I'd like you to start on a VTOL fixed-wing survey drone. The buyers are firms that put together mapping kits: they take the aircraft from us, add their own camera and software, and sell the set to survey crews. Those crews work from farm tracks and small clearings, in dry weather, with no runway. Plan on 400 aircraft a year.

They want a 2.3 m wingspan, 8 kg at take-off at the very most, and a payload rating of 0.9 kg. The battery is one they already own: 22.2 V, 16 Ah, 15 C, 76 x 180 x 66 mm, 1.95 kg. Hovering at full mass must stay within 1,400 W. I want 50 minutes in the air on one pack, two of them in the hover, with a quarter of the charge left. The usual camera weighs 550 g and runs on 8 V. Its body is 74 x 100 x 46 mm, with four M3 holes at 60 x 84 mm, and a 56 mm lens that looks straight down and reaches 21 mm below the mounting face. One person carries it all in an estate car, so no packed piece may be longer than 1.4 m or more than 0.5 m across. Apart from fitting the camera, setting up should need no tools, and a broken wing or tail has to be swapped in the field the same way.

On cost, aim for about $2,000 an aircraft in parts and labour, without pack and camera, and keep the tooling sensible for this volume. We do final assembly and electronics ourselves and have a small machine shop. Around us are the usual suppliers for composites, castings, sheet metal, printing, plastics and foam moulding, springs, turned parts and circuit boards.

**Design reasoning**

**Hover sets the power, cruise sets the layout**

At 8 kg the aircraft weighs 78.5 N. Hovering all the way is out: I estimate 60 A in the hover, and the 12 Ah I may use would last 12 minutes. On the wing I estimate 11 A. Two minutes of hover take 2 Ah and the other 10 Ah give 55 minutes, so about 57 minutes in all.

The 1,400 W limit asks for large propellers. Two of 14 in and two of 15 in sweep 0.43 m², for an ideal hover power of 680 W. Four of 10 in would need 990 W ideal. At the efficiency behind my 60 A (1,330 W), that becomes about 1,930 W.

For cruise thrust I compare a fifth motor in the fuselage with tilting the front pair. The fifth motor, propeller and controller weigh about 285 g, and four stopped rotors would then drag through the air. Two tilt servos weigh 132 g plus their brackets, and only the rear pair stops. I tilt the front pair, from 10° back to 90° forward.

The rotors sit on two booms 355 mm from the centre, with the front axes 255 mm ahead of the wing's leading edge and the rear ones 499 mm behind it. With the balance point 90 mm behind the leading edge, a front rotor carries 21 N and a rear one 18 N. I build the arms for 53 N in front and 40 N behind.

The tail is a V at 36°. Two panels and two servos do both pitch and yaw, where a conventional tail has three panels to unplug and pack. A fixed fin sits under the tail cone.

**Foam, with carbon where it bends**

Hand-laid composite shells would be stiff, but 400 sets a year of lay-up labour don't fit a $2,000 aircraft. I mould the skins in EPO bead foam and put bought carbon tube and rod where the loads run. Steam moulds want simple openings, so the fuselage splits on its centre plane and every bay opens toward that seam. The outer wing panels are moulded round their spars, the tail panels round their rods.

Each wing plugs in on two spars, ground to 11.9 and 9.9 mm. They slide 100 mm into cross tubes with 12 and 10 mm bores. One spar would carry lift but not the twist from the booms: 53 N on a front rotor alone, 325 mm ahead of the front spar, makes 17 N m, which the pair takes as 141 N at their 122 mm spacing. In a 3 g gust, half the weight acting 0.40 m outside the joint gives 39 x 3 x 0.40 = 47 N m. The two spars have 764 mm⁴ together, so the front one sees 47,000 x 5.95 / 764 = 366 MPa. Carbon tube with lengthwise fibres should carry that, but I want a proof load on it.

**Coming apart without tools**

With its arms out, a wing measures 0.80 m from front motor to rear frame. Taking the booms off for transport would mean unplugging motors every day, so the arms fold outward instead, on upright pins, and the wing packs to about 0.42 m with the blades turned along it. Hover thrust then bends the joint across the pin and can't swing it open; in cruise the forward pull does try to, and the latch holds it. At 53 N x 224 mm = 11.9 N m, over the 14.5 mm from the joint's middle to its edge, pin and latch share about 820 N. The latch's 2 mm pivot sees about 65 MPa in double shear. The fold halves are milled from 6061-T6 and riveted and glued to the tubes. The front arm, 25 mm round with a 1 mm wall, sees about 29 MPa across its rivet holes, and about three times that at their edges.

Wings and tail panels are held by hooks of 1.5 mm spring steel. Pressing a hook's tab takes about 7 N and stresses its arm to about 470 MPa. The barb has an 8° slope that draws the joint shut, shallow enough for friction to hold it. The hooks carry no wing bending. The root fittings are injection-moulded ABS, because each combines bores and latch mounts, and at the wing a connector seat, in one piece.

**Tilting and steering**

Each tilt servo lies in the fork of a milled frame, with a U-bracket of 2 mm 5052 sheet on its two discs and the motor on top. Thrust passes through the tilt axis, so the servo holds mainly the motor's weight: about 0.12 N m when horizontal, against 1.2 N m continuous. The frames house the speed controllers too. At 800 of each a year I mill them rather than pay for casting dies.

In the hover each motor takes about 15 A from the pack, which, scaled down from full throttle, means roughly 0.4 N m in front and behind, against 0.6 and 0.55 N m continuous. At full throttle a front motor reaches 0.87 of its 0.9 N m and a rear one 0.69 of the same, which is for short bursts.

The rear motors have a 470 rpm/V winding. With 400 rpm/V they would run short of speed and not of torque: 28 N at 7,170 rpm is 1.6 times the 18 N of the hover, where multirotors usually have about twice, and a gust could bring the aircraft down on its crew. The faster winding reaches about 8,100 rpm, so 28 x (8,100 / 7,170)² = 36 N, twice the load. The current grows with the cube of the speed, from 24 to 35 A, and I count 36 A.

An aileron has about 0.016 m². Full dynamic pressure at 18 m/s, acting 22 mm behind the hinge, gives 0.07 N m, and its servo holds 0.15 N m. All four surfaces use one horn, and hang on two strips of tape laid back to back.

**Current and cables**

Full throttle draws 2 x 49 + 2 x 36 = 170 A at 22.2 V. A full pack would drive that to about 220 A, so the autopilot must hold the rotors to these speeds, a limit to be proven before release. The pack gives 240 A, its plug 180 A, and the current sensor reads 200 A. From the power board each wing gets two pairs of 14 AWG leads. At the root a single connector has an 80 A contact for each of these four leads, plus the signals, so plugging in the wing connects everything. With one contact for each pole it would carry 49 + 36 = 85 A, 5 A too much; now the most is 49 A. Folding draws up to 26 mm of lead out of an arm; the waves laid inside hold at least 27 mm. In the fuselage, the leads that pass the camera and battery follow the walls, so both lift out.

**Building and servicing it**

Doublers, carbon longerons, tail joiners and antenna mounts go into the open halves, which are then glued shut. Cross tubes follow from the side. The camera plate, power board and autopilot tray go in with their screw bosses already attached, so each plate places its own bosses in the glue. Trays, doublers and covers are laser-cut flat, which needs no moulds. On each wing the extension, boom, inner panel and root cap slide onto the spars in that order and are bonded. A tail servo goes in through the joint face and comes out again that way. The pack sits between two lips of its plate, which keeps the balance repeatable. A ridge under each wing root, 73 mm behind the leading edge, gives the crew a mark to check it from.

**Check against the brief**

- Span 2.3 m: met, 2,300 mm.
- Take-off mass 8 kg with 0.9 kg payload: I estimate 7.3 kg; to be tested on the scales.
- Pack and camera: met on size. The pack's 180 mm lie on a 181 mm floor, and the camera's holes are at 60 x 84 mm. Whether the buyers' packs have the QS8 plug I drew is still to be asked. A converter gives the camera its 8 V, and the lens ends about 4 mm inside the belly.
- Hover within 1,400 W: estimated 1,330 W, a thin margin; to be tested, with larger propellers if it runs over.
- 50 minutes with a quarter left: estimated 57; to be tested.
- Packed length 1.4 m: met. The fuselage is longest at 1,263 mm, because the airspeed probe stays in the nose; a wing with its spars is 1,147 mm.
- Packed width 0.5 m: met, about 0.42 m at the folded wing.
- Set-up and swaps without tools: met for wings, tail panels, arms, top hatches and pack; the propellers stay on.
- Farm tracks, no runway: it lands on 4 mm belly cushions, the lens about 13 mm above flat ground. Stones or stubble could reach it, so thicker cushions or skids must be worked out before release.
- 400 a year: the processes are chosen for it; the rate is to be tested in the first batches.
- $2,000: not costed, and nor is the tooling; both need quotes first. Foam skins, bought carbon, flat laser-cut plates, milling in place of dies, and the shared horn serve it.

The weak spots that remain: a rear rotor's 36 N is an estimate, so gust control at 8 kg needs flight tests. The pack's plug has only 10 A in hand at full throttle, and the regulators can take 5 A of that; if the measured current is higher, the throttle limit must come down. The motor circuit has no fuse, since one that blew would stop the motors in flight, so unplugging the pack is the only hard cut. That puts a hand between propellers that could start, so the crew first presses the safety switch, which holds all motor outputs off. It sits in the end of the tail cone, where they reach it from behind, about 290 mm from the nearest blade; on the fuselage's side it would be between the rear propellers, 110 mm from one. A shorted lead could burn, so before release a folding test must show that the sleeves in the folds keep the leads from chafing. The tilt servos have no brake and hold position only under power. One regulator feeds all six servos; its failure could bring the aircraft down, so a second must be added. The motors aren't sealed, so this stays a dry-weather aircraft. The connector's window in the root fittings must be confirmed on the supplier's drawing before the moulds are cut.

design.py (build123d, millimetres) builds the pieces and their assembly, and ends with product, the parts list, where each made piece names the folder of its shop programs. Its other words: joins: how the copies of a body hold; cables: drawn only; order: each copy with the way it comes from, and how far; show: about six seconds of the product at work; yearly: how many are made in a year; spec: the ratings, loads, sizes and flows of such a product; tools: tool points with their payload; balances: it walks, flies, swims or balances. Part 1 of 4:

FILE: design.py
"""Tilt-rotor survey aircraft with a foam airframe, a V-tail and the 2.3 m wing.

x runs along the right wing, y toward the nose, z up; y = 0 is the wing's leading edge.
"""
import math
from bisect import bisect
from functools import cache
from itertools import accumulate

from build123d import *


# Fuselage: y, half width, belly, crown, height of the widest line, fullness above and below it
HULL = [
    (243, 22, 80, 124, 102, 2.1, 2.1), (241, 33, 68, 134, 102, 2.2, 2.2), (233, 49, 49, 150, 101, 2.3, 2.3),
    (218, 62, 32, 163, 100, 2.4, 2.5), (190, 75, 17, 175, 100, 2.5, 2.6), (140, 86, 7, 183, 100, 2.6, 2.8),
    (70, 93, 4, 187, 100, 2.8, 2.9), (-10, 97, 5, 186, 100, 3.0, 2.9), (-70, 98, 11, 185, 100, 3.0, 2.9),
    (-150, 98, 12, 183, 100, 2.9, 2.9), (-230, 98, 10, 181, 100, 2.7, 2.8), (-310, 95, 12, 177, 100, 2.6, 2.8),
    (-390, 86, 22, 172, 102, 2.5, 2.7), (-470, 71, 37, 167, 108, 2.5, 2.6), (-550, 56, 53, 162, 114, 2.5, 2.5),
    (-630, 42, 68, 158, 120, 2.5, 2.4), (-710, 32, 85, 153, 124, 2.4, 2.3), (-790, 23, 101, 149, 126, 2.3, 2.2),
    (-812, 19, 107, 146, 127, 2.1, 2.1), (-823, 12, 116, 140, 128, 2.0, 2.0), (-827, 4, 124, 132, 128, 2.0, 2.0)]
CAMERA_FLOOR, FLOOR, BAY_HALF, BAY_TOP = 26, 36, 57, 154
BATTERY_BAY, CAMERA_BAY, AVIONICS_BAY = (-55, 160), (-205, -55), (-362, -238)
NOSE_BAY_END, NOSE_BAY_TOP = 200, 112  # the battery's front end swings in here as it is tipped out
CAMERA_BAY_HALF, CAMERA_BAY_TOP = 74, 128
LEAD_WAY_X = 67.5  # the wing's leads come down inside the wall, clear of the camera
# Pockets beside the battery, behind the camera and behind the avionics bay's rear wall: half width, y, z, corner radius
HOLLOWS = [(74, (-56, 110), (44, 100), 18), (70, (20, 110), (80, 138), 14), (68, (-239, -204), (42, 134), 20), (46, (-452, -374), (100, 146), 12)]
# The tail cone is solid but for a low pocket, in whose lower corners two carbon longerons are bonded: its half width, y and floor at each end
TAIL_POCKET, LONGERON_D = [(56, -386, 64), (18, -640, 92)], 4
TAIL_LEAD_Y, TAIL_LEAD_Z, TAIL_LEAD_WAY = (-503, -630), 92, (23, 10)  # the tail servos' leads dive into that pocket here, away from the compass
LEDGE_Z, LEDGE_X = (100, 110), 37  # shelves for the autopilot tray
TUNNEL_Z, TUNNEL_HALF = (124, 140), 12  # cable way to the tail
TAIL_BAY = (-724, -672)
TAIL_SERVO_WAY = ((-717, -676), (106, 145))  # y and z on the centre seam
TAIL_SEAT_DEPTH, TAIL_SEAT_FLARE = 12, 4.8  # the seat's lower wall runs with the mould's draw, and glue fills the gap
PEGS = [(222, 100), (-373, 78), (-655, 98), (-740, 115)]  # y, z on the centre seam
PEG_D, PEG_H = 16, 6
SEAM = 0.3  # gap round a hatch
# Top hatches: seat height, half outline, half outline of the opening under it (x, y, corner radius)
HATCHES = {
    "main": (162, [(30, 163, 24), (59, 10, 500), (66, -197, 20)], [(26, 156, 18), (54, 10, 100), (57, -30, 100), (57, -190, 8)]),
    "avionics": (152, [(65, -243, 18), (58, -364, 18)], [(56, -250, 10), (51, -357, 10)]),
    "compass": (148, [(23, -518, 8), (21, -608, 8)], [(18, -523, 4), (16, -603, 4)])}
TONGUE, TONGUE_T = 4, 5  # at the rear of each hatch
HATCH_BEVEL = (3, 12)  # under the front edge, which swings out about the rear seam
CHUTE = Location((0, -378, 20), (-10.5, 0, 0))  # belly hatch: front edge and slope
CHUTE_SEAT, CHUTE_EDGE, CHUTE_OPENING = 17, [(46, 0, 12), (40, -136, 12)], [(39, -7, 7), (33, -129, 7)]
CHUTE_BAY_TOP, CHUTE_PLATE_Z, CHUTE_SCREW_Y = 116, 0.5, 8
CHUTE_PLATE = [(19, 14, 2), (8, -8, 2)]
CHUTE_PINS, CHUTE_EYE_Y, STUD_SEAT, STUD_HEAD = (-20, -58), -84, 1.5, 7
CUSHION_T = 4
FRONT_CUSHION = [(30, 217, 24), (61, 15, 300), (55, -55, 36)]
REAR_CUSHION = [(62, -230, 36), (58, -360, 34)]
FIN_AT = Location(Plane((0, -535, 50), x_dir=(0, -math.sin(math.radians(12)), -math.cos(math.radians(12))), z_dir=(1, 0, 0)))
SWITCH_Y, SWITCH_Z = -820, 128  # in the tail cone's end, out of the propellers' reach
PITOT_Z, PITOT_D, PITOT_Y = 141, 4, (152, 434)
NIPPLE_D, NIPPLE_L, STATIC_NIPPLE, SENSOR_PORTS = 2, 6, 4.5, [(-4, 4), (-4, -4)]  # for the total and the static hose
WHIP, STUB = (0, 180, 160), (0, -223, 172)  # undersides of the antenna plates
WHIP_TOP, STUB_FOOT, STUB_TOP = 357, 180, 231
ANTENNA_PLATE = (28, 16, 2)
DOME, DOME_D, DOME_H = (0, -475, 165), 80, 25

# Lifting surfaces: span station, leading edge, trailing edge, their heights, thickness, camber in chords
ROOT_X, CAP_X, SEAM_X = 104, 121, 467.5
CROSS_TUBE_L = 206  # its ends lie 1 mm under the joint faces, so that they never hold a wing off
BALANCE_MARK_Y = -73  # a ridge under each root cap; the centre of gravity belongs 15 mm behind it
WING = [
    (SEAM_X, 0, -283, 146, 132, 32, 0.038), (640, -5, -268, 148, 134, 29.5, 0.038), (820, -11, -252, 150.5, 140.5, 26.5, 0.038),
    (950, -18, -240, 152.5, 145, 24, 0.038), (1000, -25, -235, 153.5, 147, 22, 0.038), (1050, -38, -230, 155.5, 151, 19, 0.034),
    (1090, -57, -228, 158, 155, 16, 0.028), (1120, -83, -227, 161, 159.5, 12.5, 0.02), (1138, -116, -227, 163.5, 163, 9, 0.01),
    (1147, -160, -227, 165.5, 165.5, 5.5, 0), (1150, -205, -224, 166.5, 166.5, 2.5, 0)]
TAIL = [
    (0, 75, -152, 0, 0, 19, 0), (140, 44, -152, 0, 0, 17, 0), (270, 15, -152, 0, 0, 14.5, 0), (300, 4, -152, 0, 0, 13.5, 0),
    (322, -12, -152, 0, 0, 12, 0), (338, -38, -152, 0, 0, 10, 0), (350, -75, -152, 0, 0, 7, 0), (358, -115, -152, 0, 0, 4.5, 0),
    (362, -138, -148, 0, 0, 2.5, 0)]
FIN = [
    (-8, 10, -268, 0, 0, 16, 0), (8, -15, -252, 0, 0, 14, 0), (26, -44, -229, 0, 0, 12, 0), (42, -71, -204, 0, 0, 10, 0),
    (55, -96, -182, 0, 0, 7.5, 0), (62, -117, -164, 0, 0, 5, 0), (65, -133, -148, 0, 0, 2.5, 0)]
TRAILING_EDGE, CAMBER_AT = 3, 0.42
SPARS = [(-70, 151, 12), (-192, 145, 10)]  # y, z, diameter; the cross tubes are 2 larger
SPAR_X, SPAR_ENDS = 3, (750, 585)  # the front one laps the tip spar
SPAR_PLAY = 0.1  # ground off the spars, which are moulded into the outer panel at the cross tubes' pitch, their outer ends plugged
TIP_SPAR, TIP_SPAR_D = ((SEAM_X - 8, -88, 156.5), (1000, -88, 156.5)), 6  # moulded in
TIP_FORKS, TAIL_FORK, FORK_T, FORK_PRONG = (735, 985), 255, 3, 1.5  # the thin rods are clipped into forks of the mould, which leave slits in the underside
DUCT_Y, DUCT_Z, DUCT_D = -112, 148, 14  # cable way from the root to the boom
BOOM_BUSH = (13, 16, 18)  # in both walls of the boom: bore, groove and flange
CELL_X, CELL_Y, CELL_SKIN = (170, 640), (-126, -178), 6  # cored out between the spars
CAP_END, FAIRING_X, FAIRING_TAIL, WALL, BOSS_H = -228, 72, 9, 1.5, 5.5
HOOKS = [(-37, 1), (-171, -1)]  # y, and the side from which its screws go in
HOOK_T, HOOK_ARM, HOOK_LEG, HOOK_ROOT, HOOK_END, HOOK_TAB = 1.5, (-7, -5.5), (-13.5, -8.5), 44, 55, 2.5  # the arm springs from its root, above a stiff leg
HOOK_SCREWS, HOOK_HOLE, HOOK_RIB = (23, 50), 2.05, (4.2, 3.05)  # the screws fit their jig-drilled holes as dowels and aim the barb within 0.4; the rib's thickness at each end
# The barb's face stands 0.3 behind the keeper at its foot and 0.65 at its top: on a joint that is 0.35 tight it still bites 2 mm, and its self-locking slope draws the cap home
HOOK_BARB, HOOK_PLAY, HOOK_SLOPE, HOOK_NOSE = 2.4, 0.3, 8, 4.8
KEEPER, KEEPER_T, KEEPER_Z, KEEPER_SCREW, KEEPER_SILL = (20, 11), 1, -7.5, 7, -10.4
# D-sub shell B, IEC 60807 and MIL-DTL-24308: half the screws' pitch, flange, height of a shell, and the gap between two mated flanges, which may grow to 7.1
PLUG_SCREW, PLUG_PLATE, PLUG_SHELL, PLUG_GAP = 47 / 2, (53, 12.5, 0.8), 6, 6.4
PLUG_POLE, PLUG_TWIN, PLUG_BODY, PLUG_WINDOW, PLUG_BACK = 10.29, 3.43, (41.2, 10.7, 4.5), (42.5, 11.4), 16  # each pole's pair of power contacts off the middle, each contact off its pair's middle, rear shell, its panel cut-out, and the solder cups' ends behind the joint face
PILOT, SCREW_CLEAR = 1.7, 2.4  # for 2.2 mm screws in plastic
AILERON_X, AILERON_HINGE_Y = (638, 998), (-214, -202)
RUDDER_X, RUDDER_HINGE_Y = (0, 322), (-93, -118)
THROW, HINGE_GAP, END_GAP, TAPE_W, TAPE_T, TAPE_LEG = 30, 1, 2, 14, 0.2, 7
TAIL_DIHEDRAL, TAIL_TOE, TAIL_APEX, TAIL_ROOT = 36, 8, (0, -707, 119), 43
TAIL_AT = Location(TAIL_APEX, (0, -TAIL_DIHEDRAL, 0)) * Location((TAIL_ROOT, 0, 0), (0, 0, -TAIL_TOE))
TAIL_CAP_X, TAIL_CAP_END, TAIL_FAIRING_X, TAIL_HOOK = 12, -85, -14, (-32, -1)
TAIL_RODS, TAIL_ROD_D = [(42, -36, 90), (-56, -22, 270)], 5  # y, inner and outer end; they are moulded into the panel
JOINER_D, JOINER_WALL, JOINER_R, JOINER_BORE, JOINER_SINK = 8, 2, 20, TAIL_ROD_D + 0.1, 0.2  # bent tubes that take the rods of both panels
JOINER_FLOAT, JOINER_GLUE = (0, 0.4), 0.15  # the front socket places a panel, the rear one is a slot along the chord; two dummy panels hold the tubes while their glue sets
TAIL_KEY, TAIL_KEY_D, TAIL_KEY_L = (33, 5), 3, 4  # off the chord, so that a panel can't latch on the wrong side
CHUCK_X, CHUCK_R, CHUCK_T, CHUCK_BOX = 10, 18, 2, (21, 13.5)
CHUCK_CUP, CHUCK_HOLLOW, CHUCK_GAP = (17.6, 11), (11, 7.4), 0.4  # it reaches over the disc's screw and stops short of the disc
CHUCK_PIN, CHUCK_PIN_NARROW, CHUCK_PIN_L = 2.4, 1.9, 3  # both slip into the disc; the narrow one forgives 0.2 of pitch
CHUCK_JOURNAL, CHUCK_BEARING, CLIP_D, CLIP_H = 3, 3.1, 9.7, 1.3  # push-on washer for a 3 mm shaft

# Surface servos and linkage
SERVO_Y, SERVO_T, SERVO_H, SERVO_TAB, SERVO_HOLES = (-6.5, 22), 13, 27, (-7, -5), (-9.3, 24.8)
SERVO_ARM, SERVO_ARM_Z, SERVO_TAB_L, TAIL_SERVO_X = 22, (3, 5), 5.5, -2
SPLINE_D, SPLINE_Z, DISC_D, DISC_Z, DISC_PCD, DISC_HOLE = 5.9, (-6, 3.2), 20, (2.5, 5), 14, 2.5  # 25-tooth spline and its stock disc horn
LEAD_PLUG, BULLET, ARM_PLUG_Y = (4, 24, 10.5), (5.5, 20), (-25, -15)  # mated servo lead plugs and 4 mm bullets in their sleeves; where they start behind an arm's end
HOLDER_XY, HOLDER, HOLDER_DEPTH, HOLDER_SERVO_X = (686, -121), (54, 50), 18.5, 7
HOLDER_SCREW, CLAMP_SCREW = (22.5, 20.5), (-10, 18.5)
HORN_BASE, HORN_T, HORN_HOLES, HORN_SCREW_X, HORN_GRIP = (16, 15), 2, ((12, 12), (12, 15.6)), 4, 8.2
AILERON_HORN, RUDDER_HORN = (59, -17), (32, -13)  # along and behind the hinge
BALL_D, BALL_L, LINK_L, ROD_D, ROD_L, ROD_THREAD = 4.8, 5.2, 17, 2, 80, 11

# Booms, folds and motor frames
BOOM_X, BOOM_Z, TUBE, TUBE_BORE = 355, 146, 25, 23
FOLD_Y, ARM_END_Y = (31, -294), (165, -464)
FOLD_HALF, FOLD_BLOCK, FOLD_SPIGOT, FOLD_BORE = 14.5, (9, 10), 22, 17
KNUCKLE, KNUCKLE_GAP, KNUCKLE_Z, RELIEF_X, FOLD_PIN, FOLD_PIN_L = 3, 0.1, 8, 9.8, 3, 28
FOLD_EDGE, EAR_CHAMFER, LEAD_IN, SMALL_CORNER, CORNER = 2, 3, 0.5, 1.6, 3.2
LIP_X, LIP_Y, LEVER_PIVOT, LEVER_T, LEVER_EARS, LEVER_PIN, LEVER_TRAVEL = -17, -4, (-17.3, 6), 8, 20, 2, 14
LEVER_SPRING_Y, LEVER_SPRING_X, LEVER_SPRING_D, LEVER_SPRING_SEAT, LEVER_TAIL = 18, (-11.5, -20.2), 5, 5.5, 26
RIVET_AT, RIVET_D = 12, 3
COLLAR_D, COLLAR_L, CLAMP_AT, EAR_HALF, EAR_L, EAR_Z, SLIT = 28, 28, (-23.5, -18.2), 5, 9, -22, 2
FRAME_HALF, FRAME_Z, FRAME_FLOOR, COVER_T = 21, 12, 2.5, 1.5
FRAME_SCREWS = [(s * 16.5, y) for y in (13.5, 50.5) for s in (1, -1)]
FRAME_THREAD, FRAME_DRILL, FRAME_WIRE_D = 6, 8, 18
TILT_Y, FORK_Y, TILT_SERVO, TILT_CASE_SCREW, TILT_DISC_X, TILT_DISC_PCD = 90, (57, 72), (37, 40, 20), (65, 6), 24, 14
TILT_RANGE = (-90, 10)
PHASE_BUSH_AT, PHASE_BUSH = (32, -2.3), (8, 11, 14)  # the bush's bore, groove and flange
PHASE_DROOP = 20  # degrees: the motor's leads hang below the tilt axis, so that they stay slack in cruise
BRACKET_T, BRACKET_Z, BRACKET_W, BRACKET_R = 2, 20, 32, 11
REAR_FRAME_L, REAR_MOTOR_Y = 62, 35
REAR_BUSH_Y, REAR_BUSH = 8.2, (6, 8, 10)  # the phase leads go in just clear of the motor's base
MOTOR_PCD, FRONT_MOTOR_D, FRONT_MOTOR_H, REAR_MOTOR_D, REAR_MOTOR_H = 25, 42.5, 47, 46.5, 29
FRONT_HUB, REAR_HUB, PROP_SCREW_X, PROP_PLATE_T = 11, 4, 6, 2
NUT_D, NUT_H, NUT_THREAD, NUT_DRILL, NUT_CROSS_Z = 15, 25, 11, 13.5, 17
ESC, ESC_Y, PAD_T = (24, 42, 10), 31, 1
# Propeller blades: radius, chord, thickness
FRONT_BLADE = [(6, 13, 8), (22, 15, 6.5), (42, 27, 4.5), (65, 30, 3.5), (95, 26, 2.8), (130, 18, 2), (160, 11, 1.4), (178, 5, 1)]
REAR_BLADE = [(9, 14, 3.4), (28, 16, 3.4), (45, 24, 3), (75, 34, 2.6), (110, 33, 2.2), (150, 28, 1.8), (176, 20, 1.4), (190.5, 9, 1)]
FRONT_PITCH, REAR_PITCH = 8.5 * 25.4, 5.5 * 25.4
FRONT_PROP_ANGLE, REAR_PROP_ANGLE = (-2, -1), (8, -1)

# Inside the fuselage
BATTERY, BATTERY_Y, STRAP_PITCH, STRAP_W, PLATE_T = (76, 180, 66), 62, 90, 20, 2
STRAP_Y = (BATTERY_Y - STRAP_PITCH / 2, BATTERY_Y + STRAP_PITCH / 2)
BATTERY_PLATE_W, BATTERY_LIP, BATTERY_LIP_R, BATTERY_PLAY = 82, 16, 2, 0.5  # a lip at each end keeps the pack where it balances the aircraft
CAMERA_Y, CAMERA, LENS_D, CAMERA_SCREW = -131, (74, 100, 46), 56, (30, 42)  # the lens looks through an opening in the belly
BOSS, BOSS_FOOT, BOSS_SINK = 10, (12, 24), 1.5
BOSS_ROOM, PLATE_HOLE = 0.5, 2.7  # four bosses are screwed to their plate, which places them while they are glued into the closed fuselage
CAMERA_BOSSES = [(s * 46, CAMERA_Y + t * 40) for s in (1, -1) for t in (1, -1)]
BOARD_Y, BOARD, BOARD_T, BOARD_SCREW = -303, (70, 90), 1.6, (30, 40)
BOARD_BOSSES = [(s * BOARD_SCREW[0], BOARD_Y + t * BOARD_SCREW[1]) for s in (1, -1) for t in (1, -1)]
WING_SOCKETS = [(s * 23, y) for s in (1, -1) for y in (21, 5)]  # on the board, two for each wing
XT60, XT60_PITCH, XT60_HOLE, XT60_H = (15.5, 8.1), 7.2, 4.5, (8, 16, 28)  # section, poles, their holes, and the heights of the socket's shoulder, its top and the plug's sheath
TRAY_BOSSES = [(s * 44, BOARD_Y + t * 36) for s in (1, -1) for t in (1, -1)]
CAMERA_PLATE_Z, BOARD_Z, TRAY_Z = (z - BOSS_SINK + BOSS for z in (CAMERA_FLOOR, FLOOR, LEDGE_Z[1]))
PLY, THICK_PLY = 2, 3
TAIL_DOUBLER = [(20, -480, 3), (16, -650, 3)]
# Hatch latch, measured from the hatch's front edge on the crown
CASE_Z, CASE_L, CASE_HALF, BOLT_HALF, BOLT_Y, BOLT_Z, BOLT_TRAVEL, BOLT_SPRING_D = (-13.8, -7), 27, 5.3, 3.5, (-14, -4), (-12.3, -7.3), 4.5, 4.4
BRIDGE_T = 1.5  # the case's bridge, ahead of the bolt's shoulders, holds its nose down
BOLT_RAMP = (-1, 3)  # it starts inside the hatch's edge and ends at the bolt's tip
KNOB_Y, KNOB_TOP = -6, 6
STRIKE_W, STRIKE_Z, STRIKE_WINDOW = 20, (-15.7, -0.3), (BOLT_Z[0] - 0.6, BOLT_Z[1] + 0.2)  # faces the foam from the rim down: the ramp rides over its top edge
DRAFT, LEAST_DRAFT = 1, 0.6


# ---------------------------------------------------------------- sketches and small features

UP, DOWN, AHEAD, ASTERN, RIGHT, LEFT = (0, 0, 1), (0, 0, -1), (0, 1, 0), (0, -1, 0), (1, 0, 0), (-1, 0, 0)


def at_x(x):
    return Plane.YZ.offset(x)


def at_y(y):
    return Plane.XZ.offset(-y)


def at_z(z):
    return Plane.XY.offset(z)


def outline(corners, plane=Plane.XY):
    """A sketch through corners (a, b) or (a, b, radius)."""
    if sum(p[0] * q[1] - q[0] * p[1] for p, q in zip(corners, [*corners[1:], corners[0]])) < 0:
        corners = corners[::-1]
    spots, bends, edges = [Vector(c[0], c[1]) for c in corners], [], []
    for i, corner in enumerate(corners):
        here, radius = spots[i], corner[2] if len(corner) > 2 else 0
        back, on = (spots[i - 1] - here).normalized(), (spots[(i + 1) % len(spots)] - here).normalized()
        half = math.radians(back.get_angle(on)) / 2
        reach = radius / math.tan(half)
        bends.append((here + back * reach, radius and here + (back + on).normalized() * (radius / math.sin(half) - radius), here + on * reach))
    for (start, crown, end), following in zip(bends, [*bends[1:], bends[0]]):
        if isinstance(crown, Vector):
            edges.append(Edge.make_three_point_arc(start, crown, end))
        if (following[0] - end).length > 1e-6:
            edges.append(Edge.make_line(end, following[0]))
    return plane * Face(Wire(edges))


def both(half, grow=0):
    """The corners of an outline that is symmetric about its second axis, from one half; grow moves a plain one outward."""
    ends = {0: 1, len(half) - 1: -1} if half[0][1] > half[-1][1] else {0: -1, len(half) - 1: 1}
    half = [(c[0] + grow, c[1] + grow * ends.get(i, 0), *(r + grow for r in c[2:])) for i, c in enumerate(half)]
    return [*half, *((-c[0], *c[1:]) for c in reversed(half))]


def about(size, middle=0):
    return middle - size / 2, middle + size / 2


def rect(a, b, radius=0, plane=Plane.XY):
    return outline([(a[0], b[0], radius), (a[1], b[0], radius), (a[1], b[1], radius), (a[0], b[1], radius)], plane)


def disc(d, plane=Plane.XY, centre=(0, 0)):
    return plane * Face(Wire.make_circle(d / 2, Plane((*centre, 0))))


def block(x, y, z):
    return Solid.make_box(abs(x[1] - x[0]), abs(y[1] - y[0]), abs(z[1] - z[0]), Plane((min(x), min(y), min(z))))


def pin(d, start, end, draft=0):
    """A round from start to end that narrows by draft."""
    way = Vector(end) - Vector(start)
    plane = Plane(start, z_dir=way)
    if draft:
        return Solid.make_cone(d / 2, d / 2 - way.length * math.tan(math.radians(draft)), way.length, plane)
    return Solid.make_cylinder(d / 2, way.length, plane)


def prism(sketch, way):
    return Solid.extrude(sketch, Vector(way))


def tapered(*sketches):
    return Solid.make_loft([s.outer_wire() for s in sketches], ruled=True)


def cut(*solids):
    add(list(solids), mode=Mode.SUBTRACT)


def bore(d, start, end):
    cut(pin(d, start, end))


def cored(d, narrow, wide):
    """A moulded hole that widens toward the half that forms it."""
    cut(pin(d, narrow, wide, -LEAST_DRAFT))


def countersink(d, at, along, size=0.3):
    cut(pin(d + 2 * size, at, Vector(at) + Vector(along) * 2 * size, 45))


def bell_mouth(d, at, along, radius):
    """Rounds the mouth of a bore that runs from at along."""
    cut(facing(at, along) * Solid.revolve(outline([(0, -1), (d / 2 + radius, -1), (d / 2 + radius, 0), (d / 2, 0, radius), (d / 2, radius), (0, radius)], Plane.XZ), 360, Axis.Z))


def holes(d, centres, z):
    cut(*(pin(d, (x, y, z[0]), (x, y, z[1])) for x, y in centres))


def turned(profile):
    """Revolves a profile of (radius, z) about Z."""
    revolve(outline(profile, Plane.XZ), Axis.Z)


def circle_of(pcd, count=4, first=45):
    return [(pcd / 2 * math.cos(a), pcd / 2 * math.sin(a)) for a in (math.radians(first + 360 * k / count) for k in range(count))]


def mirrored(piece):
    with BuildPart() as left:
        add(piece)
        mirror(about=Plane.YZ, mode=Mode.REPLACE)
    return left.part


def facing(origin, z_dir, x_dir=None):
    return Location(Plane(origin, x_dir=x_dir, z_dir=z_dir))


def spot(place, *point):
    return (place * Location(point)).position


def way(place, *direction):
    return spot(place, *direction) - place.position


def across(v):
    return Vector(-v.X, v.Y, v.Z)


def pair(*places, over="x"):
    """Places on the right side, then on the left, where a piece is turned over across its own x, y or z."""
    x, z = (-1 if over == axis else 1 for axis in "xz")
    return [*places, *(facing(across(p.position), across(way(p, 0, 0, z)), across(way(p, x, 0, 0))) for p in places)]


# ---------------------------------------------------------------- the skin

def eased(rows, count):
    """Rows at even steps, on curves that pass through the given ones and never overshoot them."""
    steps = [math.hypot(b[0] - a[0], max(abs(v - u) for u, v in zip(a[1:4], b[1:4]))) for a, b in zip(rows, rows[1:])]
    rates = [[(v - u) / h for u, v in zip(a, b)] for a, b, h in zip(rows, rows[1:], steps)]
    slopes = [rates[0], *([2 * p * q / (p + q) if p * q > 0 else 0 for p, q in zip(a, b)] for a, b in zip(rates, rates[1:])), rates[-1]]
    out = []
    for i in range(count):
        s, k = i * sum(steps) / (count - 1), 0
        while k < len(steps) - 1 and s > steps[k]:
            s, k = s - steps[k], k + 1
        t, h = s / steps[k], steps[k]
        out.append([(1 + 2 * t) * (1 - t) ** 2 * a + t * (1 - t) ** 2 * h * p + t * t * (3 - 2 * t) * b + t * t * (t - 1) * h * q
                    for a, b, p, q in zip(rows[k], rows[k + 1], slopes[k], slopes[k + 1])])
    return out


def row_at(rows, station):
    fine = sorted(eased(rows, 200))
    k = min(max(bisect([r[0] for r in fine], station), 1), len(fine) - 1)
    t = (station - fine[k - 1][0]) / (fine[k][0] - fine[k - 1][0])
    return [a + t * (b - a) for a, b in zip(fine[k - 1], fine[k])]


def hull_section(y, half, belly, crown, mid, above, below):
    edges, parts = [], 14
    for high, power, side in ((crown - mid, above, 1), (belly - mid, below, -1)):
        turns = [k * math.pi / 400 for k in range(401)]
        fine = [Vector(side * half * math.copysign(abs(math.cos(t)) ** (2 / power), math.cos(t)), y, mid + high * round(math.sin(t), 12) ** (2 / power)) for t in turns]
        run = [0, *accumulate((b - a).length for a, b in zip(fine, fine[1:]))]
        spots = [(bisect(run, s := run[-1] * k / parts) - 1, s) for k in range(1, parts)]
        points = [fine[0], *(fine[i] + (fine[i + 1] - fine[i]) * ((s - run[i]) / (run[i + 1] - run[i])) for i, s in spots), fine[-1]]
        ways = [Vector(0, 0, w * side * run[-1] / parts) for w in (1, -1)]
        edges.append(Edge.make_spline(points, ways, parameters=list(range(parts + 1)), scale=False))
    return Wire(edges)


@cache
def hull():
    return Solid.make_loft([hull_section(*row) for row in eased(HULL, 56)])


def foil_point(row, t):
    """y and z on an aerofoil: t runs from 1 at the upper trailing edge through 0 at the nose to -1 at the lower."""
    _, nose, tail, nose_z, tail_z, thick, camber = row
    s = 1 - math.cos(t * math.pi / 2)
    arch = 1 - ((s - CAMBER_AT) / (CAMBER_AT if s < CAMBER_AT else 1 - CAMBER_AT)) ** 2
    half = 5 * thick * (0.2969 * s ** 0.5 - 0.126 * s - 0.3516 * s ** 2 + 0.2843 * s ** 3 - 0.1036 * s ** 4) + TRAILING_EDGE / 2 * s  # NACA four-digit form
    return nose + s * (tail - nose), nose_z + s * (tail_z - nose_z) + camber * (nose - tail) * arch + math.copysign(half, t)


def foil_t(row, y):
    return math.acos(1 - (y - row[1]) / (row[2] - row[1])) * 2 / math.pi


def skin(rows, x, y, side=1):
    """The point on the upper (1) or lower (-1) skin of a panel."""
    row = row_at(rows, max(x, rows[0][0]))
    return Vector(x, *foil_point(row, side * foil_t(row, y)))


def foil(row, x, grow=0, end=None, nose=0, tail=0):
    """An aerofoil sketch at x: grown all round, cut off square at y = end, its nose drawn forward and its tail aft."""
    last, points = foil_t(row, end) if end else 1, []
    for k in range(25):
        u = 1 - k / 12
        t = last * u * (0.55 + 0.45 * abs(u))
        here, ahead, behind = (Vector(x, *foil_point(row, t + d)) for d in (0, -1e-4, 1e-4))
        along = (ahead - behind).normalized()
        point = here + Vector(0, -along.Z, along.Y) * grow + Vector(0, nose * (1 - abs(t) / last) ** 3 - tail * t ** 8, 0)
        points.append(Vector(x, end or row[2] - grow - tail, point.Z) if k in (0, 24) else point)
    return Face(Wire([Edge.make_spline(points, parameters=list(range(25))), Edge.make_line(points[-1], points[0])]))


def panel(rows, count):
    return Solid.make_loft([foil(row, row[0]).outer_wire() for row in eased(rows, count)])


@cache
def wing_skin():
    return panel(WING, 40)


@cache
def tail_skin():
    return panel(TAIL, 32)


@cache
def fin_skin():
    return panel(FIN, 18)


def hinge_place(rows, xs, ys, side):
    """On the hinge tape: x along the hinge, y forward, z up, whichever skin carries the tape."""
    inner, outer = (skin(rows, x, y, side) for x, y in zip(xs, ys))
    x, y = sum(xs) / 2, sum(ys) / 2
    along, forward = outer - inner, skin(rows, x, y + TAPE_W / 2, side) - skin(rows, x, y - TAPE_W / 2, side)
    up = along.cross(forward).normalized()
    return facing(inner - up * (side * 0.5), up, along), along.length


GROOVE_LEAN = math.tan(math.radians(THROW / 2 + 2))


def hinge_cuts(length, side):
    """About a hinge: what the fixed panel loses, what is left of it as the surface, and the land for the tape."""
    lean, deep = GROOVE_LEAN, 30
    wedge = lambda way: [(way * HINGE_GAP / 2, side * 9), (way * HINGE_GAP / 2, -side), (way * (HINGE_GAP / 2 + lean * deep), -side * (deep + 1)), (-90, -side * (deep + 1)), (-90, side * 9)]
    start = -END_GAP / 2 if side > 0 else -20
    return (prism(outline(wedge(1), at_x(start)), (length + END_GAP / 2 - start, 0, 0)),
            prism(outline(wedge(-1), at_x(END_GAP / 2 + 4 * (side < 0))), (length - END_GAP - 4 * (side < 0), 0, 0)),
            block((END_GAP + 5, length - END_GAP - 5), about(TAPE_W + 0.4), (0, side * 5)))


# ---------------------------------------------------------------- where things sit

AILERON_AT, AILERON_L = hinge_place(WING, AILERON_X, AILERON_HINGE_Y, 1)
RUDDER_IN_TAIL, RUDDER_L = hinge_place(TAIL, RUDDER_X, RUDDER_HINGE_Y, -1)
RUDDER_AT = TAIL_AT * RUDDER_IN_TAIL
HOLDER_AT = Location(skin(WING, *HOLDER_XY, -1) + Vector(0, 0, 1), (0.5, -1.3, 0))  # rim of the aileron servo's holder
AILERON_HORN_IN = Location((*AILERON_HORN, -HORN_GRIP - 1), (0, 180, 0))
RUDDER_HORN_IN = Location((*RUDDER_HORN, 9), (9, 0, 0))
HOOK_LEAN = {side: Rot(0, 0, -side * LEAST_DRAFT) for side in (1, -1)}  # a hook lies on its rib's drafted face
WING_HOOKS = [(Location((ROOT_X, y, skin(WING, 0, y).Z)), side) for y, side in HOOKS]
TAIL_HOOKS = [(Location((0, TAIL_HOOK[0], skin(TAIL, 0, TAIL_HOOK[0]).Z)), TAIL_HOOK[1])]
LATCHES = {name: Location((0, edge[0][1], row_at(HULL, edge[0][1])[3])) for name, (_, edge, _) in HATCHES.items()}


def joiner_layout(y):
    """A tail joiner's place (the rods' axes meet at its origin, y halves their angle), the rise of its legs and their length."""
    mouth, leg = spot(TAIL_AT, -JOINER_SINK, y, 0), way(TAIL_AT, *RIGHT)
    length = mouth.X / leg.X
    return facing(mouth - leg * length, Vector(RIGHT).cross(leg), RIGHT), math.degrees(math.acos(leg.X)), length


JOINERS = [joiner_layout(y) for y, *_ in TAIL_RODS]


# ---------------------------------------------------------------- foam: fuselage

def wing_fairing_body(wall=0.0, past=0.0):
    """The wing fairing's outside, or with wall the room in it."""
    return tapered(*(foil(WING[0], x, grow - wall, tail=tail) for x, grow, tail in ((ROOT_X - wall, 1.2, 0), (ROOT_X - 7, 2.6, FAIRING_TAIL), (FAIRING_X - past, 3.1, FAIRING_TAIL))))


def tail_fairing_body(wall=0.0, past=0.0):
    return tapered(*(foil(TAIL[0], x, grow - wall, TAIL_CAP_END - grow + wall, nose) for x, grow, nose in ((-wall, 0.6, 0), (-9, 2.6, 10), (TAIL_FAIRING_X - past, 2.8, 10))))


def bay(half, y, z, radius=8):
    return prism(rect((-half, half), z, radius, at_y(y[0])), (0, y[1] - y[0], 0))


def tongue(edge, seat, grow=0.0, side=1):
    """At the rear edge of a hatch, on its seat."""
    half, y = edge[-1][0] - edge[-1][2] - 2 + grow, edge[-1][1]
    return block((-half, half), (y - TONGUE - grow, y + 3), (seat, seat + side * (TONGUE_T + grow)))


def tail_pocket():
    return tapered(*(outline(both([(half, CHUTE_BAY_TOP, 2), (half, floor, LONGERON_D / 2 + 0.1)]), at_y(y)) for half, y, floor in TAIL_POCKET))


def longeron_ends():
    front, rear = (Vector(half - LONGERON_D / 2 - 0.1, y, floor + LONGERON_D / 2 + 0.1) for half, y, floor in TAIL_POCKET)
    short = (rear - front).normalized() * 3
    return front + short, rear - short


def joiner_slot(place, rise, length):
    """From the centre seam to the legs' undersides, as far as the tail fairings' seats."""
    half, leg, seat = JOINER_D / 2 + 0.1, Rot(0, 0, rise), length + TAIL_FAIRING_X + 1
    corners = [tuple(spot(leg, x, y, 0))[:2] for x, y in ((seat, half), (seat, -half), (2, -half))]
    return place * prism(outline(both(corners), at_z(-half)), (0, 0, 2 * half))


def tail_servo_way():
    """It widens from the tail fairing's seat to the centre seam."""
    return tapered(TAIL_AT * rect(about(SERVO_Y[1] - SERVO_Y[0] + 3, SERVO_OFFSET), about(SERVO_T + 2), 0, at_x(TAIL_FAIRING_X + 0.5)), rect(*TAIL_SERVO_WAY, 0, at_x(-1)))


@cache
def fuselage_rooms():
    """All that the core of a fuselage half forms: it opens toward the centre seam."""
    front = [rect((-half, half), (FLOOR, BAY_TOP), 6, at_y(y)) for half, y in ((46, BATTERY_BAY[1]), (BAY_HALF, 20), (BAY_HALF, CAMERA_BAY[0]))]
    rooms = [tapered(*front), bay(CAMERA_BAY_HALF, CAMERA_BAY, (CAMERA_FLOOR, CAMERA_BAY_TOP), 20), block((-BAY_HALF, BAY_HALF), (CAMERA_BAY[0], -30), (CAMERA_BAY_TOP - 20, BAY_TOP)),
             block(about(2 * LEAD_WAY_X), about(33, DUCT_Y), (CAMERA_BAY_TOP - 18, DUCT_Z - 7)), *(bay(*hollow) for hollow in HOLLOWS), tail_pocket(),
             *(block(about(TAIL_LEAD_WAY[0]), about(TAIL_LEAD_WAY[1], y), (CHUTE_BAY_TOP - 1, TUNNEL_Z[0] + 1)) for y in TAIL_LEAD_Y), *(joiner_slot(*joiner) for joiner in JOINERS), tail_servo_way(),
             tapered(*(rect((-half, half), (FLOOR, NOSE_BAY_TOP), radius, at_y(y)) for half, radius, y in ((45, 5.5, BATTERY_BAY[1] - 1), (41, 3, NOSE_BAY_END)))),
             bay(BAY_HALF, AVIONICS_BAY, (FLOOR, LEDGE_Z[0]), 6), bay(BAY_HALF, AVIONICS_BAY, (LEDGE_Z[1], 146), 4),
             block((-LEDGE_X, LEDGE_X), AVIONICS_BAY, (LEDGE_Z[0] - 1, LEDGE_Z[1] + 1)),
             bay(TUNNEL_HALF, (TAIL_BAY[1] - 1, AVIONICS_BAY[0] + 1), TUNNEL_Z, 0), bay(17, TAIL_BAY, (110, TUNNEL_Z[1] + 1), 4),
             prism(outline(both(TAIL_DOUBLER), at_z(TUNNEL_Z[0] - PLY)), (0, 0, PLY)),
             pin(LENS_D + 8, (0, CAMERA_Y, 0), (0, CAMERA_Y, CAMERA_FLOOR + 1)), pin(PITOT_D, (0, PITOT_Y[0], PITOT_Z), (0, 260, PITOT_Z)),
             pin(DOME_D + 1, DOME, (0, DOME[1], 200)), pin(8, (0, DOME[1], TUNNEL_Z[1] - 1), (0, DOME[1], DOME[2] + 1)),
             block(about(8), (DOME[1] + 16, DOME[1]), (TUNNEL_Z[1] - 1, DOME[2] - 8)),
             pin(28, (0, STUB[1], STUB_FOOT), (0, STUB[1], 200)), FIN_AT * fin_skin()]
    for name, (seat, edge, opening) in HATCHES.items():
        depth = seat - (TUNNEL_Z[0] if name == "compass" else 140)
        rooms += [prism(outline(both(edge), at_z(seat)), (0, 0, 50)), prism(outline(both(opening), at_z(seat - depth)), (0, 0, depth + 1)),
                  tongue(edge, seat, 0.5), LATCHES[name] * block(about(5), (-1, BOLT_RAMP[1] + 1.5), STRIKE_WINDOW),
                  LATCHES[name] * block(about(STRIKE_W + 0.2), (-1, PLATE_T), (STRIKE_Z[0], 5))]
    rooms += [CHUTE * prism(outline(both(CHUTE_EDGE), at_z(CHUTE_SEAT)), (0, 0, -40)), CHUTE * tongue(CHUTE_EDGE, CHUTE_SEAT, 0.5, -1),
              (CHUTE * prism(outline(both(CHUTE_OPENING)), (0, 0, 130))).split(at_z(CHUTE_BAY_TOP), Keep.BOTTOM),
              CHUTE * block(about(40), (-1, 15), (-9, CHUTE_PLATE_Z + PLATE_T)), CHUTE * block(about(44), (-1, 15), (CHUTE_PLATE_Z + PLATE_T, CHUTE_PLATE_Z + PLATE_T + 6))]
    for _, y, z in (WHIP, STUB):
        rooms += [block(about(ANTENNA_PLATE[0]), about(ANTENNA_PLATE[1], y), (z, z + ANTENNA_PLATE[2])), pin(13.5, (0, y, z + 1), (0, y, 200))]
    rooms += [Location(WHIP) * block(about(10), (-9, 5), (-10, 0)), Location(WHIP) * block(about(10), (-30, 0), (-10, -2.5)), Location(STUB) * block(about(10), (-5, 15), (-42, 0))]
    rooms += [block(about(BATTERY[0] + 8), about(STRAP_W + 4, y), (FLOOR - 3, FLOOR + 1)) for y in STRAP_Y]
    for bosses, z in ((CAMERA_BOSSES, CAMERA_FLOOR), (BOARD_BOSSES, FLOOR), (TRAY_BOSSES, LEDGE_Z[1])):
        rooms += [block(about(2 * (x + BOSS_ROOM) + BOSS_FOOT[0]), about(BOSS_FOOT[1] + 2 * BOSS_ROOM, y), (z - BOSS_SINK, z + 3)) for x, y in bosses if x > 0]
    return rooms


def tail_seat():
    section = lambda x, flare: Pos(0, 0, -flare) * foil(TAIL[0], x, 3 + flare, TAIL_CAP_END - 3, 10)
    return TAIL_AT * tapered(section(TAIL_FAIRING_X, 0), section(TAIL_FAIRING_X + TAIL_SEAT_DEPTH, TAIL_SEAT_FLARE))


@cache
def fuselage_recesses():
    """What the cavity forms on the right side: the fairings' seats and the ways through the wall behind the wing's."""
    return [prism(foil(WING[0], FAIRING_X, 3.3, tail=FAIRING_TAIL), (40, 0, 0)), prism(rect(about(34, DUCT_Y), about(16, DUCT_Z), 4, at_x(BAY_HALF - 1)), (20, 0, 0)),
            *(pin(d + 2.1, (BAY_HALF - 1, y, z), (FAIRING_X + 1, y, z)) for y, z, d in SPARS), tail_seat()]


def fuselage_pegs():
    return [pin(PEG_D, (0, y, z), (-PEG_H, y, z), 8) for y, z in PEGS]


def switch_hole():
    """On the centre seam, with a way for the lead that passes over the rear tail joiner."""
    return [pin(7, (0, SWITCH_Y + 25, SWITCH_Z), (0, SWITCH_Y - 1, SWITCH_Z)), pin(11, (0, SWITCH_Y, SWITCH_Z), (0, SWITCH_Y - 20, SWITCH_Z)),
            block(about(6), (SWITCH_Y + 23, TAIL_BAY[0] + 1), (SWITCH_Z - 1, SWITCH_Z + 6))]


@cache
def fuselage_side():
    with BuildPart() as side:
        add(hull())
        split(bisect_by=Plane.YZ)
        cut(*fuselage_rooms(), *fuselage_recesses(), *switch_hole())
    return side.part


def make_fuselage_right():  # EPO bead foam
    with BuildPart() as half:
        add(fuselage_side())
        add(fuselage_pegs())
    return half.part


def make_fuselage_left():
    with BuildPart() as half:
        add(fuselage_side())
        mirror(about=Plane.YZ, mode=Mode.REPLACE)
        cut(*fuselage_pegs())
    return half.part


def latch_pocket(name):
    across_case = about(2 * CASE_HALF + 0.2)
    return [LATCHES[name] * block(across_case, (-CASE_L - 0.2, 1), (-40, CASE_Z[1])).fuse(block(across_case, (BOLT_Y[1] - 0.1, 1), (-40, CASE_Z[1] + BRIDGE_T))),
            LATCHES[name] * prism(rect(about(2 * BOLT_HALF + 0.6), (KNOB_Y - BOLT_TRAVEL - 2.2, KNOB_Y + 2.1), 1, at_z(CASE_Z[1] - 1)), (0, 0, 20))]


def hatch_bevel(name):
    """What lies ahead of the slanted face under a hatch's front edge."""
    seat, edge, _ = HATCHES[name]
    back, high = HATCH_BEVEL
    plan = lambda shift, z: outline(both([(edge[0][0], edge[0][1] - shift, edge[0][2]), *edge[1:]], -SEAM + 0.1), at_z(z))
    return block((-80, 80), (edge[0][1] - edge[0][2], edge[0][1] + 1), (seat - 1, seat + high)) - tapered(plan(back * (1 + 1 / high), seat - 1), plan(0, seat + high))


def hatch(name):
    seat, edge, _ = HATCHES[name]
    with BuildPart() as lid:
        add(hull())
        extrude(outline(both(edge, -SEAM), at_z(seat)), 50, mode=Mode.INTERSECT)
        add(tongue(edge, seat))
        cut(hatch_bevel(name), *latch_pocket(name))
    return lid.part


def make_main_hatch():
    return hatch("main")


def make_avionics_hatch():
    return hatch("avionics")


def make_compass_hatch():
    return hatch("compass")

def make_parachute_hatch():  # screwed shut: no parachute is carried
    with BuildPart() as lid:
        add(CHUTE.inverse() * hull())
        extrude(outline(both(CHUTE_EDGE, -SEAM), at_z(-20)), CHUTE_SEAT + 20, mode=Mode.INTERSECT)
        add(tongue(CHUTE_EDGE, CHUTE_SEAT, side=-1))
        extrude(outline(both(CHUTE_PLATE, 0.2), at_z(-9)), 9 + CHUTE_PLATE_Z + PLATE_T, mode=Mode.SUBTRACT)
        for y, shank, head in (*((y, 3.2, STUD_HEAD + 0.4) for y in CHUTE_PINS), (CHUTE_EYE_Y, 10, 17.4)):
            holes(shank, [(0, y)], (-9, CHUTE_SEAT))
            holes(head, [(0, y)], (-9, STUD_SEAT))
    return lid.part


def make_ventral_fin():
    with BuildPart() as fin:
        add(fin_skin())
    return fin.part


def cushion(edge):
    with BuildPart() as pad:
        add(Pos(0, 0, -CUSHION_T) * hull())
        extrude(outline(both(edge), at_z(-5)), 70, mode=Mode.INTERSECT)
        cut(hull())
    return pad.part


def make_front_cushion():
    return cushion(FRONT_CUSHION)


def make_rear_cushion():
    return cushion(REAR_CUSHION)


# ---------------------------------------------------------------- foam: wing and tail

def cap_body(row, face, rim, end, wall=0.0, past=0.0):
    """A root cap's outside, or with wall the room in it, which the foam's spigot fills."""
    return tapered(foil(row, face + wall, 0.1 - wall, end + wall + 0.3), foil(row, rim + past, 0.45 - wall, end + wall))


def hook_pocket(place, side, open_below=0):
    """In the thin tail it opens through the spigot's underside, which the cap covers."""
    wide = (side * 3.4, -side * 8.4)
    below = [place * block((0, open_below), wide, (-30, -10))] if open_below else []
    return [place * block((0, HOOK_END + 2), wide, (-14.5, -5)), place * block((0, 11), about(3.5), (-10, 5)), *below]


def spar_holes(x):
    return [pin(d, (x[0], y, z), (x[1], y, z)) for y, z, d in SPARS]


def cell_section(x, cover=CELL_SKIN):
    return outline([(y, skin(WING, x, y, side).Z - side * cover, 4) for y, side in zip((*CELL_Y, *CELL_Y[::-1]), (1, 1, -1, -1))], at_x(x))


def outer_panel_cell():
    return tapered(cell_section(SEAM_X - 1), cell_section(CELL_X[1], CELL_SKIN + 1))


def wing_spars():
    """As they lie in the outer panel's mould."""
    return [*(pin(d - SPAR_PLAY, (SPAR_X, y, z), (end, y, z)) for (y, z, d), end in zip(SPARS, SPAR_ENDS)), pin(TIP_SPAR_D, *TIP_SPAR)]


def tail_rods():
    return [pin(TAIL_ROD_D, (start, y, 0), (end, y, 0)) for y, start, end in TAIL_RODS]


def fork(d, x, y, z):
    return block(about(FORK_T, x), about(d + 2 * FORK_PRONG, y), (z - 20, z + d / 6))


def tip_forks():
    return [fork(TIP_SPAR_D, x, *TIP_SPAR[0][1:]) for x in TIP_FORKS]


def tail_fork():
    return fork(TAIL_ROD_D, TAIL_FORK, TAIL_RODS[1][0], 0)


def inner_panel_pockets():
    return [*(pin(d + 3.6, (ROOT_X, y, z), (ROOT_X + 14, y, z)) for y, z, d in SPARS), *(p for hook in WING_HOOKS for p in hook_pocket(*hook)),
            prism(rect(about(58, DUCT_Y), about(17, DUCT_Z), 3, at_x(ROOT_X)), (50, 0, 0))]


def bush_room():
    return pin(BOOM_BUSH[2] + 1, (BOOM_X - TUBE / 2 - 2, DUCT_Y, DUCT_Z), (BOOM_X + TUBE / 2 + 2, DUCT_Y, DUCT_Z))


def inner_panel_tip_pockets():
    return [bush_room(), prism(cell_section(CELL_X[0]), (BOOM_X - CELL_X[0], 0, 0))]


def inner_panel_bores(x):
    return [*spar_holes(x), pin(DUCT_D, (x[0], DUCT_Y, DUCT_Z), (x[1], DUCT_Y, DUCT_Z))]


INNER_PANEL_X, EXTENSION_X = (ROOT_X + 0.3, BOOM_X - TUBE / 2), (BOOM_X + TUBE / 2, SEAM_X)


@cache
def make_inner_panel_right():
    with BuildPart() as wing:
        add(prism(foil(WING[0], INNER_PANEL_X[0]), (INNER_PANEL_X[1] - INNER_PANEL_X[0], 0, 0)))
        cut(block((ROOT_X, CAP_X), (CAP_END - 0.2, 9), (100, 200)))
        add(cap_body(WING[0], ROOT_X, CAP_X, CAP_END, WALL + 0.02))
        cut(*inner_panel_pockets(), *inner_panel_tip_pockets(), *inner_panel_bores((ROOT_X, BOOM_X)))
    return wing.part


def extension_bores(x):
    return [*spar_holes(x), pin(DUCT_D - 2, (x[0], DUCT_Y, DUCT_Z), (x[1], DUCT_Y, DUCT_Z)), prism(cell_section(x[0]), (x[1] - x[0], 0, 0))]


def extension_pocket():
    return pin(TIP_SPAR_D + 1, (SEAM_X - 10, *TIP_SPAR[0][1:]), (SEAM_X + 1, *TIP_SPAR[0][1:]))


@cache
def make_extension_right():
    with BuildPart() as wing:
        add(prism(foil(WING[0], EXTENSION_X[0]), (EXTENSION_X[1] - EXTENSION_X[0] - 0.4, 0, 0)))
        add(tapered(foil(WING[0], SEAM_X - 0.4, -0.6), foil(WING[0], SEAM_X, -0.6)))
        cut(*extension_bores((BOOM_X, SEAM_X + 1)), bush_room(), extension_pocket())
    return wing.part


AILERON_PLUG = Location((HOLDER_XY[0] - HOLDER[0] / 2 - 6, DUCT_Y, DUCT_Z - 2), (0, 0, 90))


def outer_panel_pockets():
    """Under the wing: the servo holder's pocket, the cover's seat, and the slit for the servo's lead, which widens for its plug."""
    return [HOLDER_AT * holder_body(0.1), HOLDER_AT * prism(rect(about(HOLDER[0] + 0.4), about(HOLDER[1] + 0.4), 3.2), (0, 0, -8)),
            block((SEAM_X - 1, HOLDER_XY[0] - 20), about(3, DUCT_Y), (125, DUCT_Z + 1)),
            AILERON_PLUG * block(about(LEAD_PLUG[0]), (-2, LEAD_PLUG[1] + 2), (-20, LEAD_PLUG[2] / 2))]


@cache
def make_outer_panel_right():
    gap, _, land = hinge_cuts(AILERON_L, 1)
    with BuildPart() as wing:
        add(wing_skin())
        cut(AILERON_AT * gap, AILERON_AT * land, *outer_panel_pockets(), outer_panel_cell(), *tip_forks())
        cut(*wing_spars())
    return wing.part


def horn_seats(place):
    return [place * s for s in (block(about(HORN_BASE[0] + 0.4), about(HORN_BASE[1] + 0.4), (0, 9)), block(about(HORN_T + 1), (0, 16), (1, 9)),
                                block(about(13.4), about(HORN_BASE[1] + 0.4), (-HORN_GRIP - 9, -HORN_GRIP)),
                                *(pin(4.8, (x, 0, 1), (x, 0, -HORN_GRIP - 1)) for x in (HORN_SCREW_X, -HORN_SCREW_X)))]


@cache
def make_aileron_right():
    _, surface, land = hinge_cuts(AILERON_L, 1)
    with BuildPart() as aileron:
        add(AILERON_AT.inverse() * wing_skin())
        add(surface, mode=Mode.INTERSECT)
        cut(land, *horn_seats(AILERON_HORN_IN))
    return aileron.part


def tail_pockets():
    return [*hook_pocket(*TAIL_HOOKS[0], TAIL_CAP_X), block((0, CHUCK_BOX[0] + 2.5), about(2 * CHUCK_BOX[1] + 5), (-20, 20)),
            pin(CLIP_D + 1.3, (0, 0, 0), (CHUCK_BOX[0] + 5.5, 0, 0)), *(pin(TAIL_ROD_D + 3.6, (0, y, 0), (9, y, 0)) for y, *_ in TAIL_RODS)]


@cache
def make_tail_panel_right():
    gap, _, land = hinge_cuts(RUDDER_L, -1)
    with BuildPart() as tail:
        add(tail_skin())
        cut(block((-1, TAIL_CAP_X), (-200, 90), (-20, 20)))
        add(cap_body(TAIL[0], 0, TAIL_CAP_X, TAIL_CAP_END, WALL + 0.02) & block((0, 20), (-200, 68), (-20, 20)))
        cut(RUDDER_IN_TAIL * gap, RUDDER_IN_TAIL * land, *tail_pockets(), tail_fork())
        cut(*tail_rods())
    return tail.part


@cache
def make_ruddervator_right():
    _, surface, land = hinge_cuts(RUDDER_L, -1)
    with BuildPart() as rudder:
        add(RUDDER_IN_TAIL.inverse() * tail_skin())
        add(surface, mode=Mode.INTERSECT)
        cut(land, *horn_seats(RUDDER_HORN_IN))
    return rudder.part


def make_inner_panel_left():
    return mirrored(make_inner_panel_right())


def make_extension_left():
    return mirrored(make_extension_right())


def make_outer_panel_left():
    return mirrored(make_outer_panel_right())


def make_aileron_left():
    return mirrored(make_aileron_right())


def make_tail_panel_left():
    return mirrored(make_tail_panel_right())


def make_ruddervator_left():
    return mirrored(make_ruddervator_right())


# ---------------------------------------------------------------- moulded fittings

HOOK_SCREW_Z = sum(HOOK_LEG) / 2


def screw_boss(place, y, z, height=BOSS_H):
    """On the inside of a root plate whose outer face lies at x = 0 of place; a negative height stands inboard."""
    side = math.copysign(1, height)
    add(place * pin(5, (side * (WALL - 0.1), y, z), (side * WALL + height, y, z), DRAFT))
    cored(PILOT - 0.05, spot(place, side * 0.9, y, z), spot(place, side * (WALL + 1) + height, y, z))


def keeper_seat(place):
    for y in (KEEPER_SCREW, -KEEPER_SCREW):
        screw_boss(place, y, KEEPER_Z, -BOSS_H)
    cut(place * block((-WALL - 0.1, 1), about(3), (KEEPER_SILL, HOOK_ARM[1] + HOOK_BARB + 0.7)))


def hook_slot(place):
    return place * tapered(rect(about(2.8), (-14, 9), 0, at_x(-1)), rect(about(2.4), (-13.7, 9), 0, at_x(10)))


def hook_rib_body(place, side):
    face = -side * HOOK_T / 2
    return place * HOOK_LEAN[side] * tapered(rect((face, face - side * HOOK_RIB[0]), (-14.3, -6.2), 0, at_x(WALL - 0.1)), rect((face, face - side * HOOK_RIB[1]), (-13.7, -6.8), 0, at_x(HOOK_END)))


def rib_thickness(x):
    return HOOK_RIB[1] + (HOOK_RIB[0] - HOOK_RIB[1]) * (HOOK_END - x) / (HOOK_END - WALL + 0.1)


def hook_rib(place, side):
    """The rib that carries a latch hook, and the slot for its arm and thumb tab."""
    add(hook_rib_body(place, side))
    cut(hook_slot(place))
    for x in HOOK_SCREWS:
        cut(place * HOOK_LEAN[side] * pin(HOOK_HOLE, (x, 0, HOOK_SCREW_Z), (x, -side * 6, HOOK_SCREW_Z)))


PLUG_FLANGE = PLUG_GAP / 2
PLUG_SEAT, PLUG_BOSS = PLUG_FLANGE + PLUG_PLATE[2], 7.6


def plug_place(side):
    """On the joint face, with z into the wing (1) or the fuselage (-1)."""
    return facing((ROOT_X, DUCT_Y, DUCT_Z), (side, 0, 0), AHEAD)


def plug_well(side):
    """A connector lies in this well and is screwed on from the joint face: the room for its flange, its rear shell and its screws."""
    room = lambda size, *levels: tapered(*(rect(about(size[0] + play), about(size[1] + play), 1.5, at_z(z)) for z, play in levels))
    return [plug_place(side) * s for s in (room(PLUG_PLATE, (-1, 0.6), (PLUG_SEAT, 0.4)), room(PLUG_WINDOW, (PLUG_SEAT - 1, 0.2), (PLUG_SEAT + PLUG_BOSS + 0.1, 0)),
                                           *(pin(PILOT + 0.1, (x, 0, PLUG_SEAT - 1), (x, 0, PLUG_SEAT + 6.4), LEAST_DRAFT) for x in (PLUG_SCREW, -PLUG_SCREW)))]


def plug_seat(side):
    place = plug_place(side)
    add(place * tapered(*(rect(about(PLUG_PLATE[0] + wider), about(PLUG_PLATE[1] + wider), 3, at_z(z)) for z, wider in ((WALL - 0.1, 3.6), (PLUG_SEAT + WALL, 3.4)))))
    for x in (PLUG_SCREW, -PLUG_SCREW):
        add(place * pin(5, (x, 0, PLUG_SEAT), (x, 0, PLUG_SEAT + PLUG_BOSS), DRAFT))
    cut(*plug_well(side))


@cache
def make_wing_fairing_right():
    with BuildPart() as fairing:
        add(wing_fairing_body())
        cut(wing_fairing_body(WALL, 1))
        for y, z, d in SPARS:
            add(pin(d + 5.4, (ROOT_X - 1, y, z), (ROOT_X - 10, y, z), DRAFT))
            cored(d + 2.05, (ROOT_X + 1, y, z), (ROOT_X - 11, y, z))
        for place, _ in WING_HOOKS:
            keeper_seat(place)
        plug_seat(-1)
    return fairing.part


@cache
def make_wing_cap_right():
    with BuildPart() as cap:
        add(cap_body(WING[0], ROOT_X, CAP_X, CAP_END))
        under = skin(WING, 0, BALANCE_MARK_Y, -1).Z
        add(pin(2.6, (CAP_X - 0.3, BALANCE_MARK_Y, under - 0.6), (ROOT_X + 5, BALANCE_MARK_Y, under - 0.3), 3))
        cut(cap_body(WING[0], ROOT_X, CAP_X, CAP_END, WALL, 0.01))
        for y, z, d in SPARS:
            add(pin(d + 3.5, (ROOT_X + 1, y, z), (ROOT_X + 10, y, z), DRAFT))
            cored(d - SPAR_PLAY + 0.05, (ROOT_X - 1, y, z), (ROOT_X + 11, y, z))
        for place, side in WING_HOOKS:
            hook_rib(place, side)
        plug_seat(1)
    return cap.part


SERVO_OFFSET, SERVO_OVER_TABS, TAIL_SERVO_SEAT = sum(SERVO_Y) / 2, SERVO_Y[1] - SERVO_Y[0] + 2 * SERVO_TAB_L, TAIL_SERVO_X + SERVO_TAB[0]


def servo_well():
    """A tail servo drops in through the joint face and is screwed on from there: the room for its tabs and its screws."""
    return [tapered(*(rect(about(SERVO_OVER_TABS + play, SERVO_OFFSET), about(SERVO_T + play), 0, at_x(x)) for x, play in ((1, 0.8), (TAIL_SERVO_SEAT, 0.4)))),
            *(pin(PILOT + 0.1, (TAIL_SERVO_SEAT + 1, y, 0), (TAIL_FAIRING_X + 0.4, y, 0), LEAST_DRAFT) for y in SERVO_HOLES)]


@cache
def make_tail_fairing_right():
    with BuildPart() as fairing:
        add(tail_fairing_body())
        cut(tail_fairing_body(WALL, 1))
        for y, *_ in TAIL_RODS:
            add(pin(JOINER_D + 3.6, (-1, y, 0), (TAIL_FAIRING_X + 1, y, 0), DRAFT))
            add(tapered(*(rect(about(t, y), about(30), 0, at_x(x)) for x, t in ((-1, 1.3), (TAIL_FAIRING_X + 1.5, 1)))) & tail_fairing_body(WALL / 2))  # web that stays the boss
            cored(JOINER_D + 2 * JOINER_GLUE, (1, y, 0), (TAIL_FAIRING_X, y, 0))
        for y, end, side in zip(SERVO_HOLES, SERVO_Y, (-1, 1)):  # a bracket under each of the servo's tabs
            add(tapered(*(rect(sorted((end + side * inner, end + side * outer)), about(wide), 0, at_x(x))
                          for x, inner, outer, wide in ((-1, 0.2, SERVO_TAB_L + 2.1, SERVO_T - 0.6), (TAIL_SERVO_SEAT - WALL, 0.3, SERVO_TAB_L + 1.9, SERVO_T - 1)))))
            add(pin(4.8, (TAIL_SERVO_SEAT, y, 0), (TAIL_FAIRING_X + 0.5, y, 0), DRAFT))
        cut(*servo_well())
        bore(TAIL_KEY_D + 0.4, (1, *TAIL_KEY), (-WALL - 0.1, *TAIL_KEY))
        keeper_seat(TAIL_HOOKS[0][0])
    return fairing.part


def chuck_room():
    reach, half = CHUCK_BOX
    return tapered(rect(about(2 * half + 0.5), (-8.4, 20), 0, at_x(-1)), rect(about(2 * half), (-8, 20), 0, at_x(reach)))


def chuck_window():
    return tapered(rect(about(14.4), (-20, 0), 0, at_x(-1)), rect(about(14), (-20, 0), 0, at_x(CHUCK_X)))
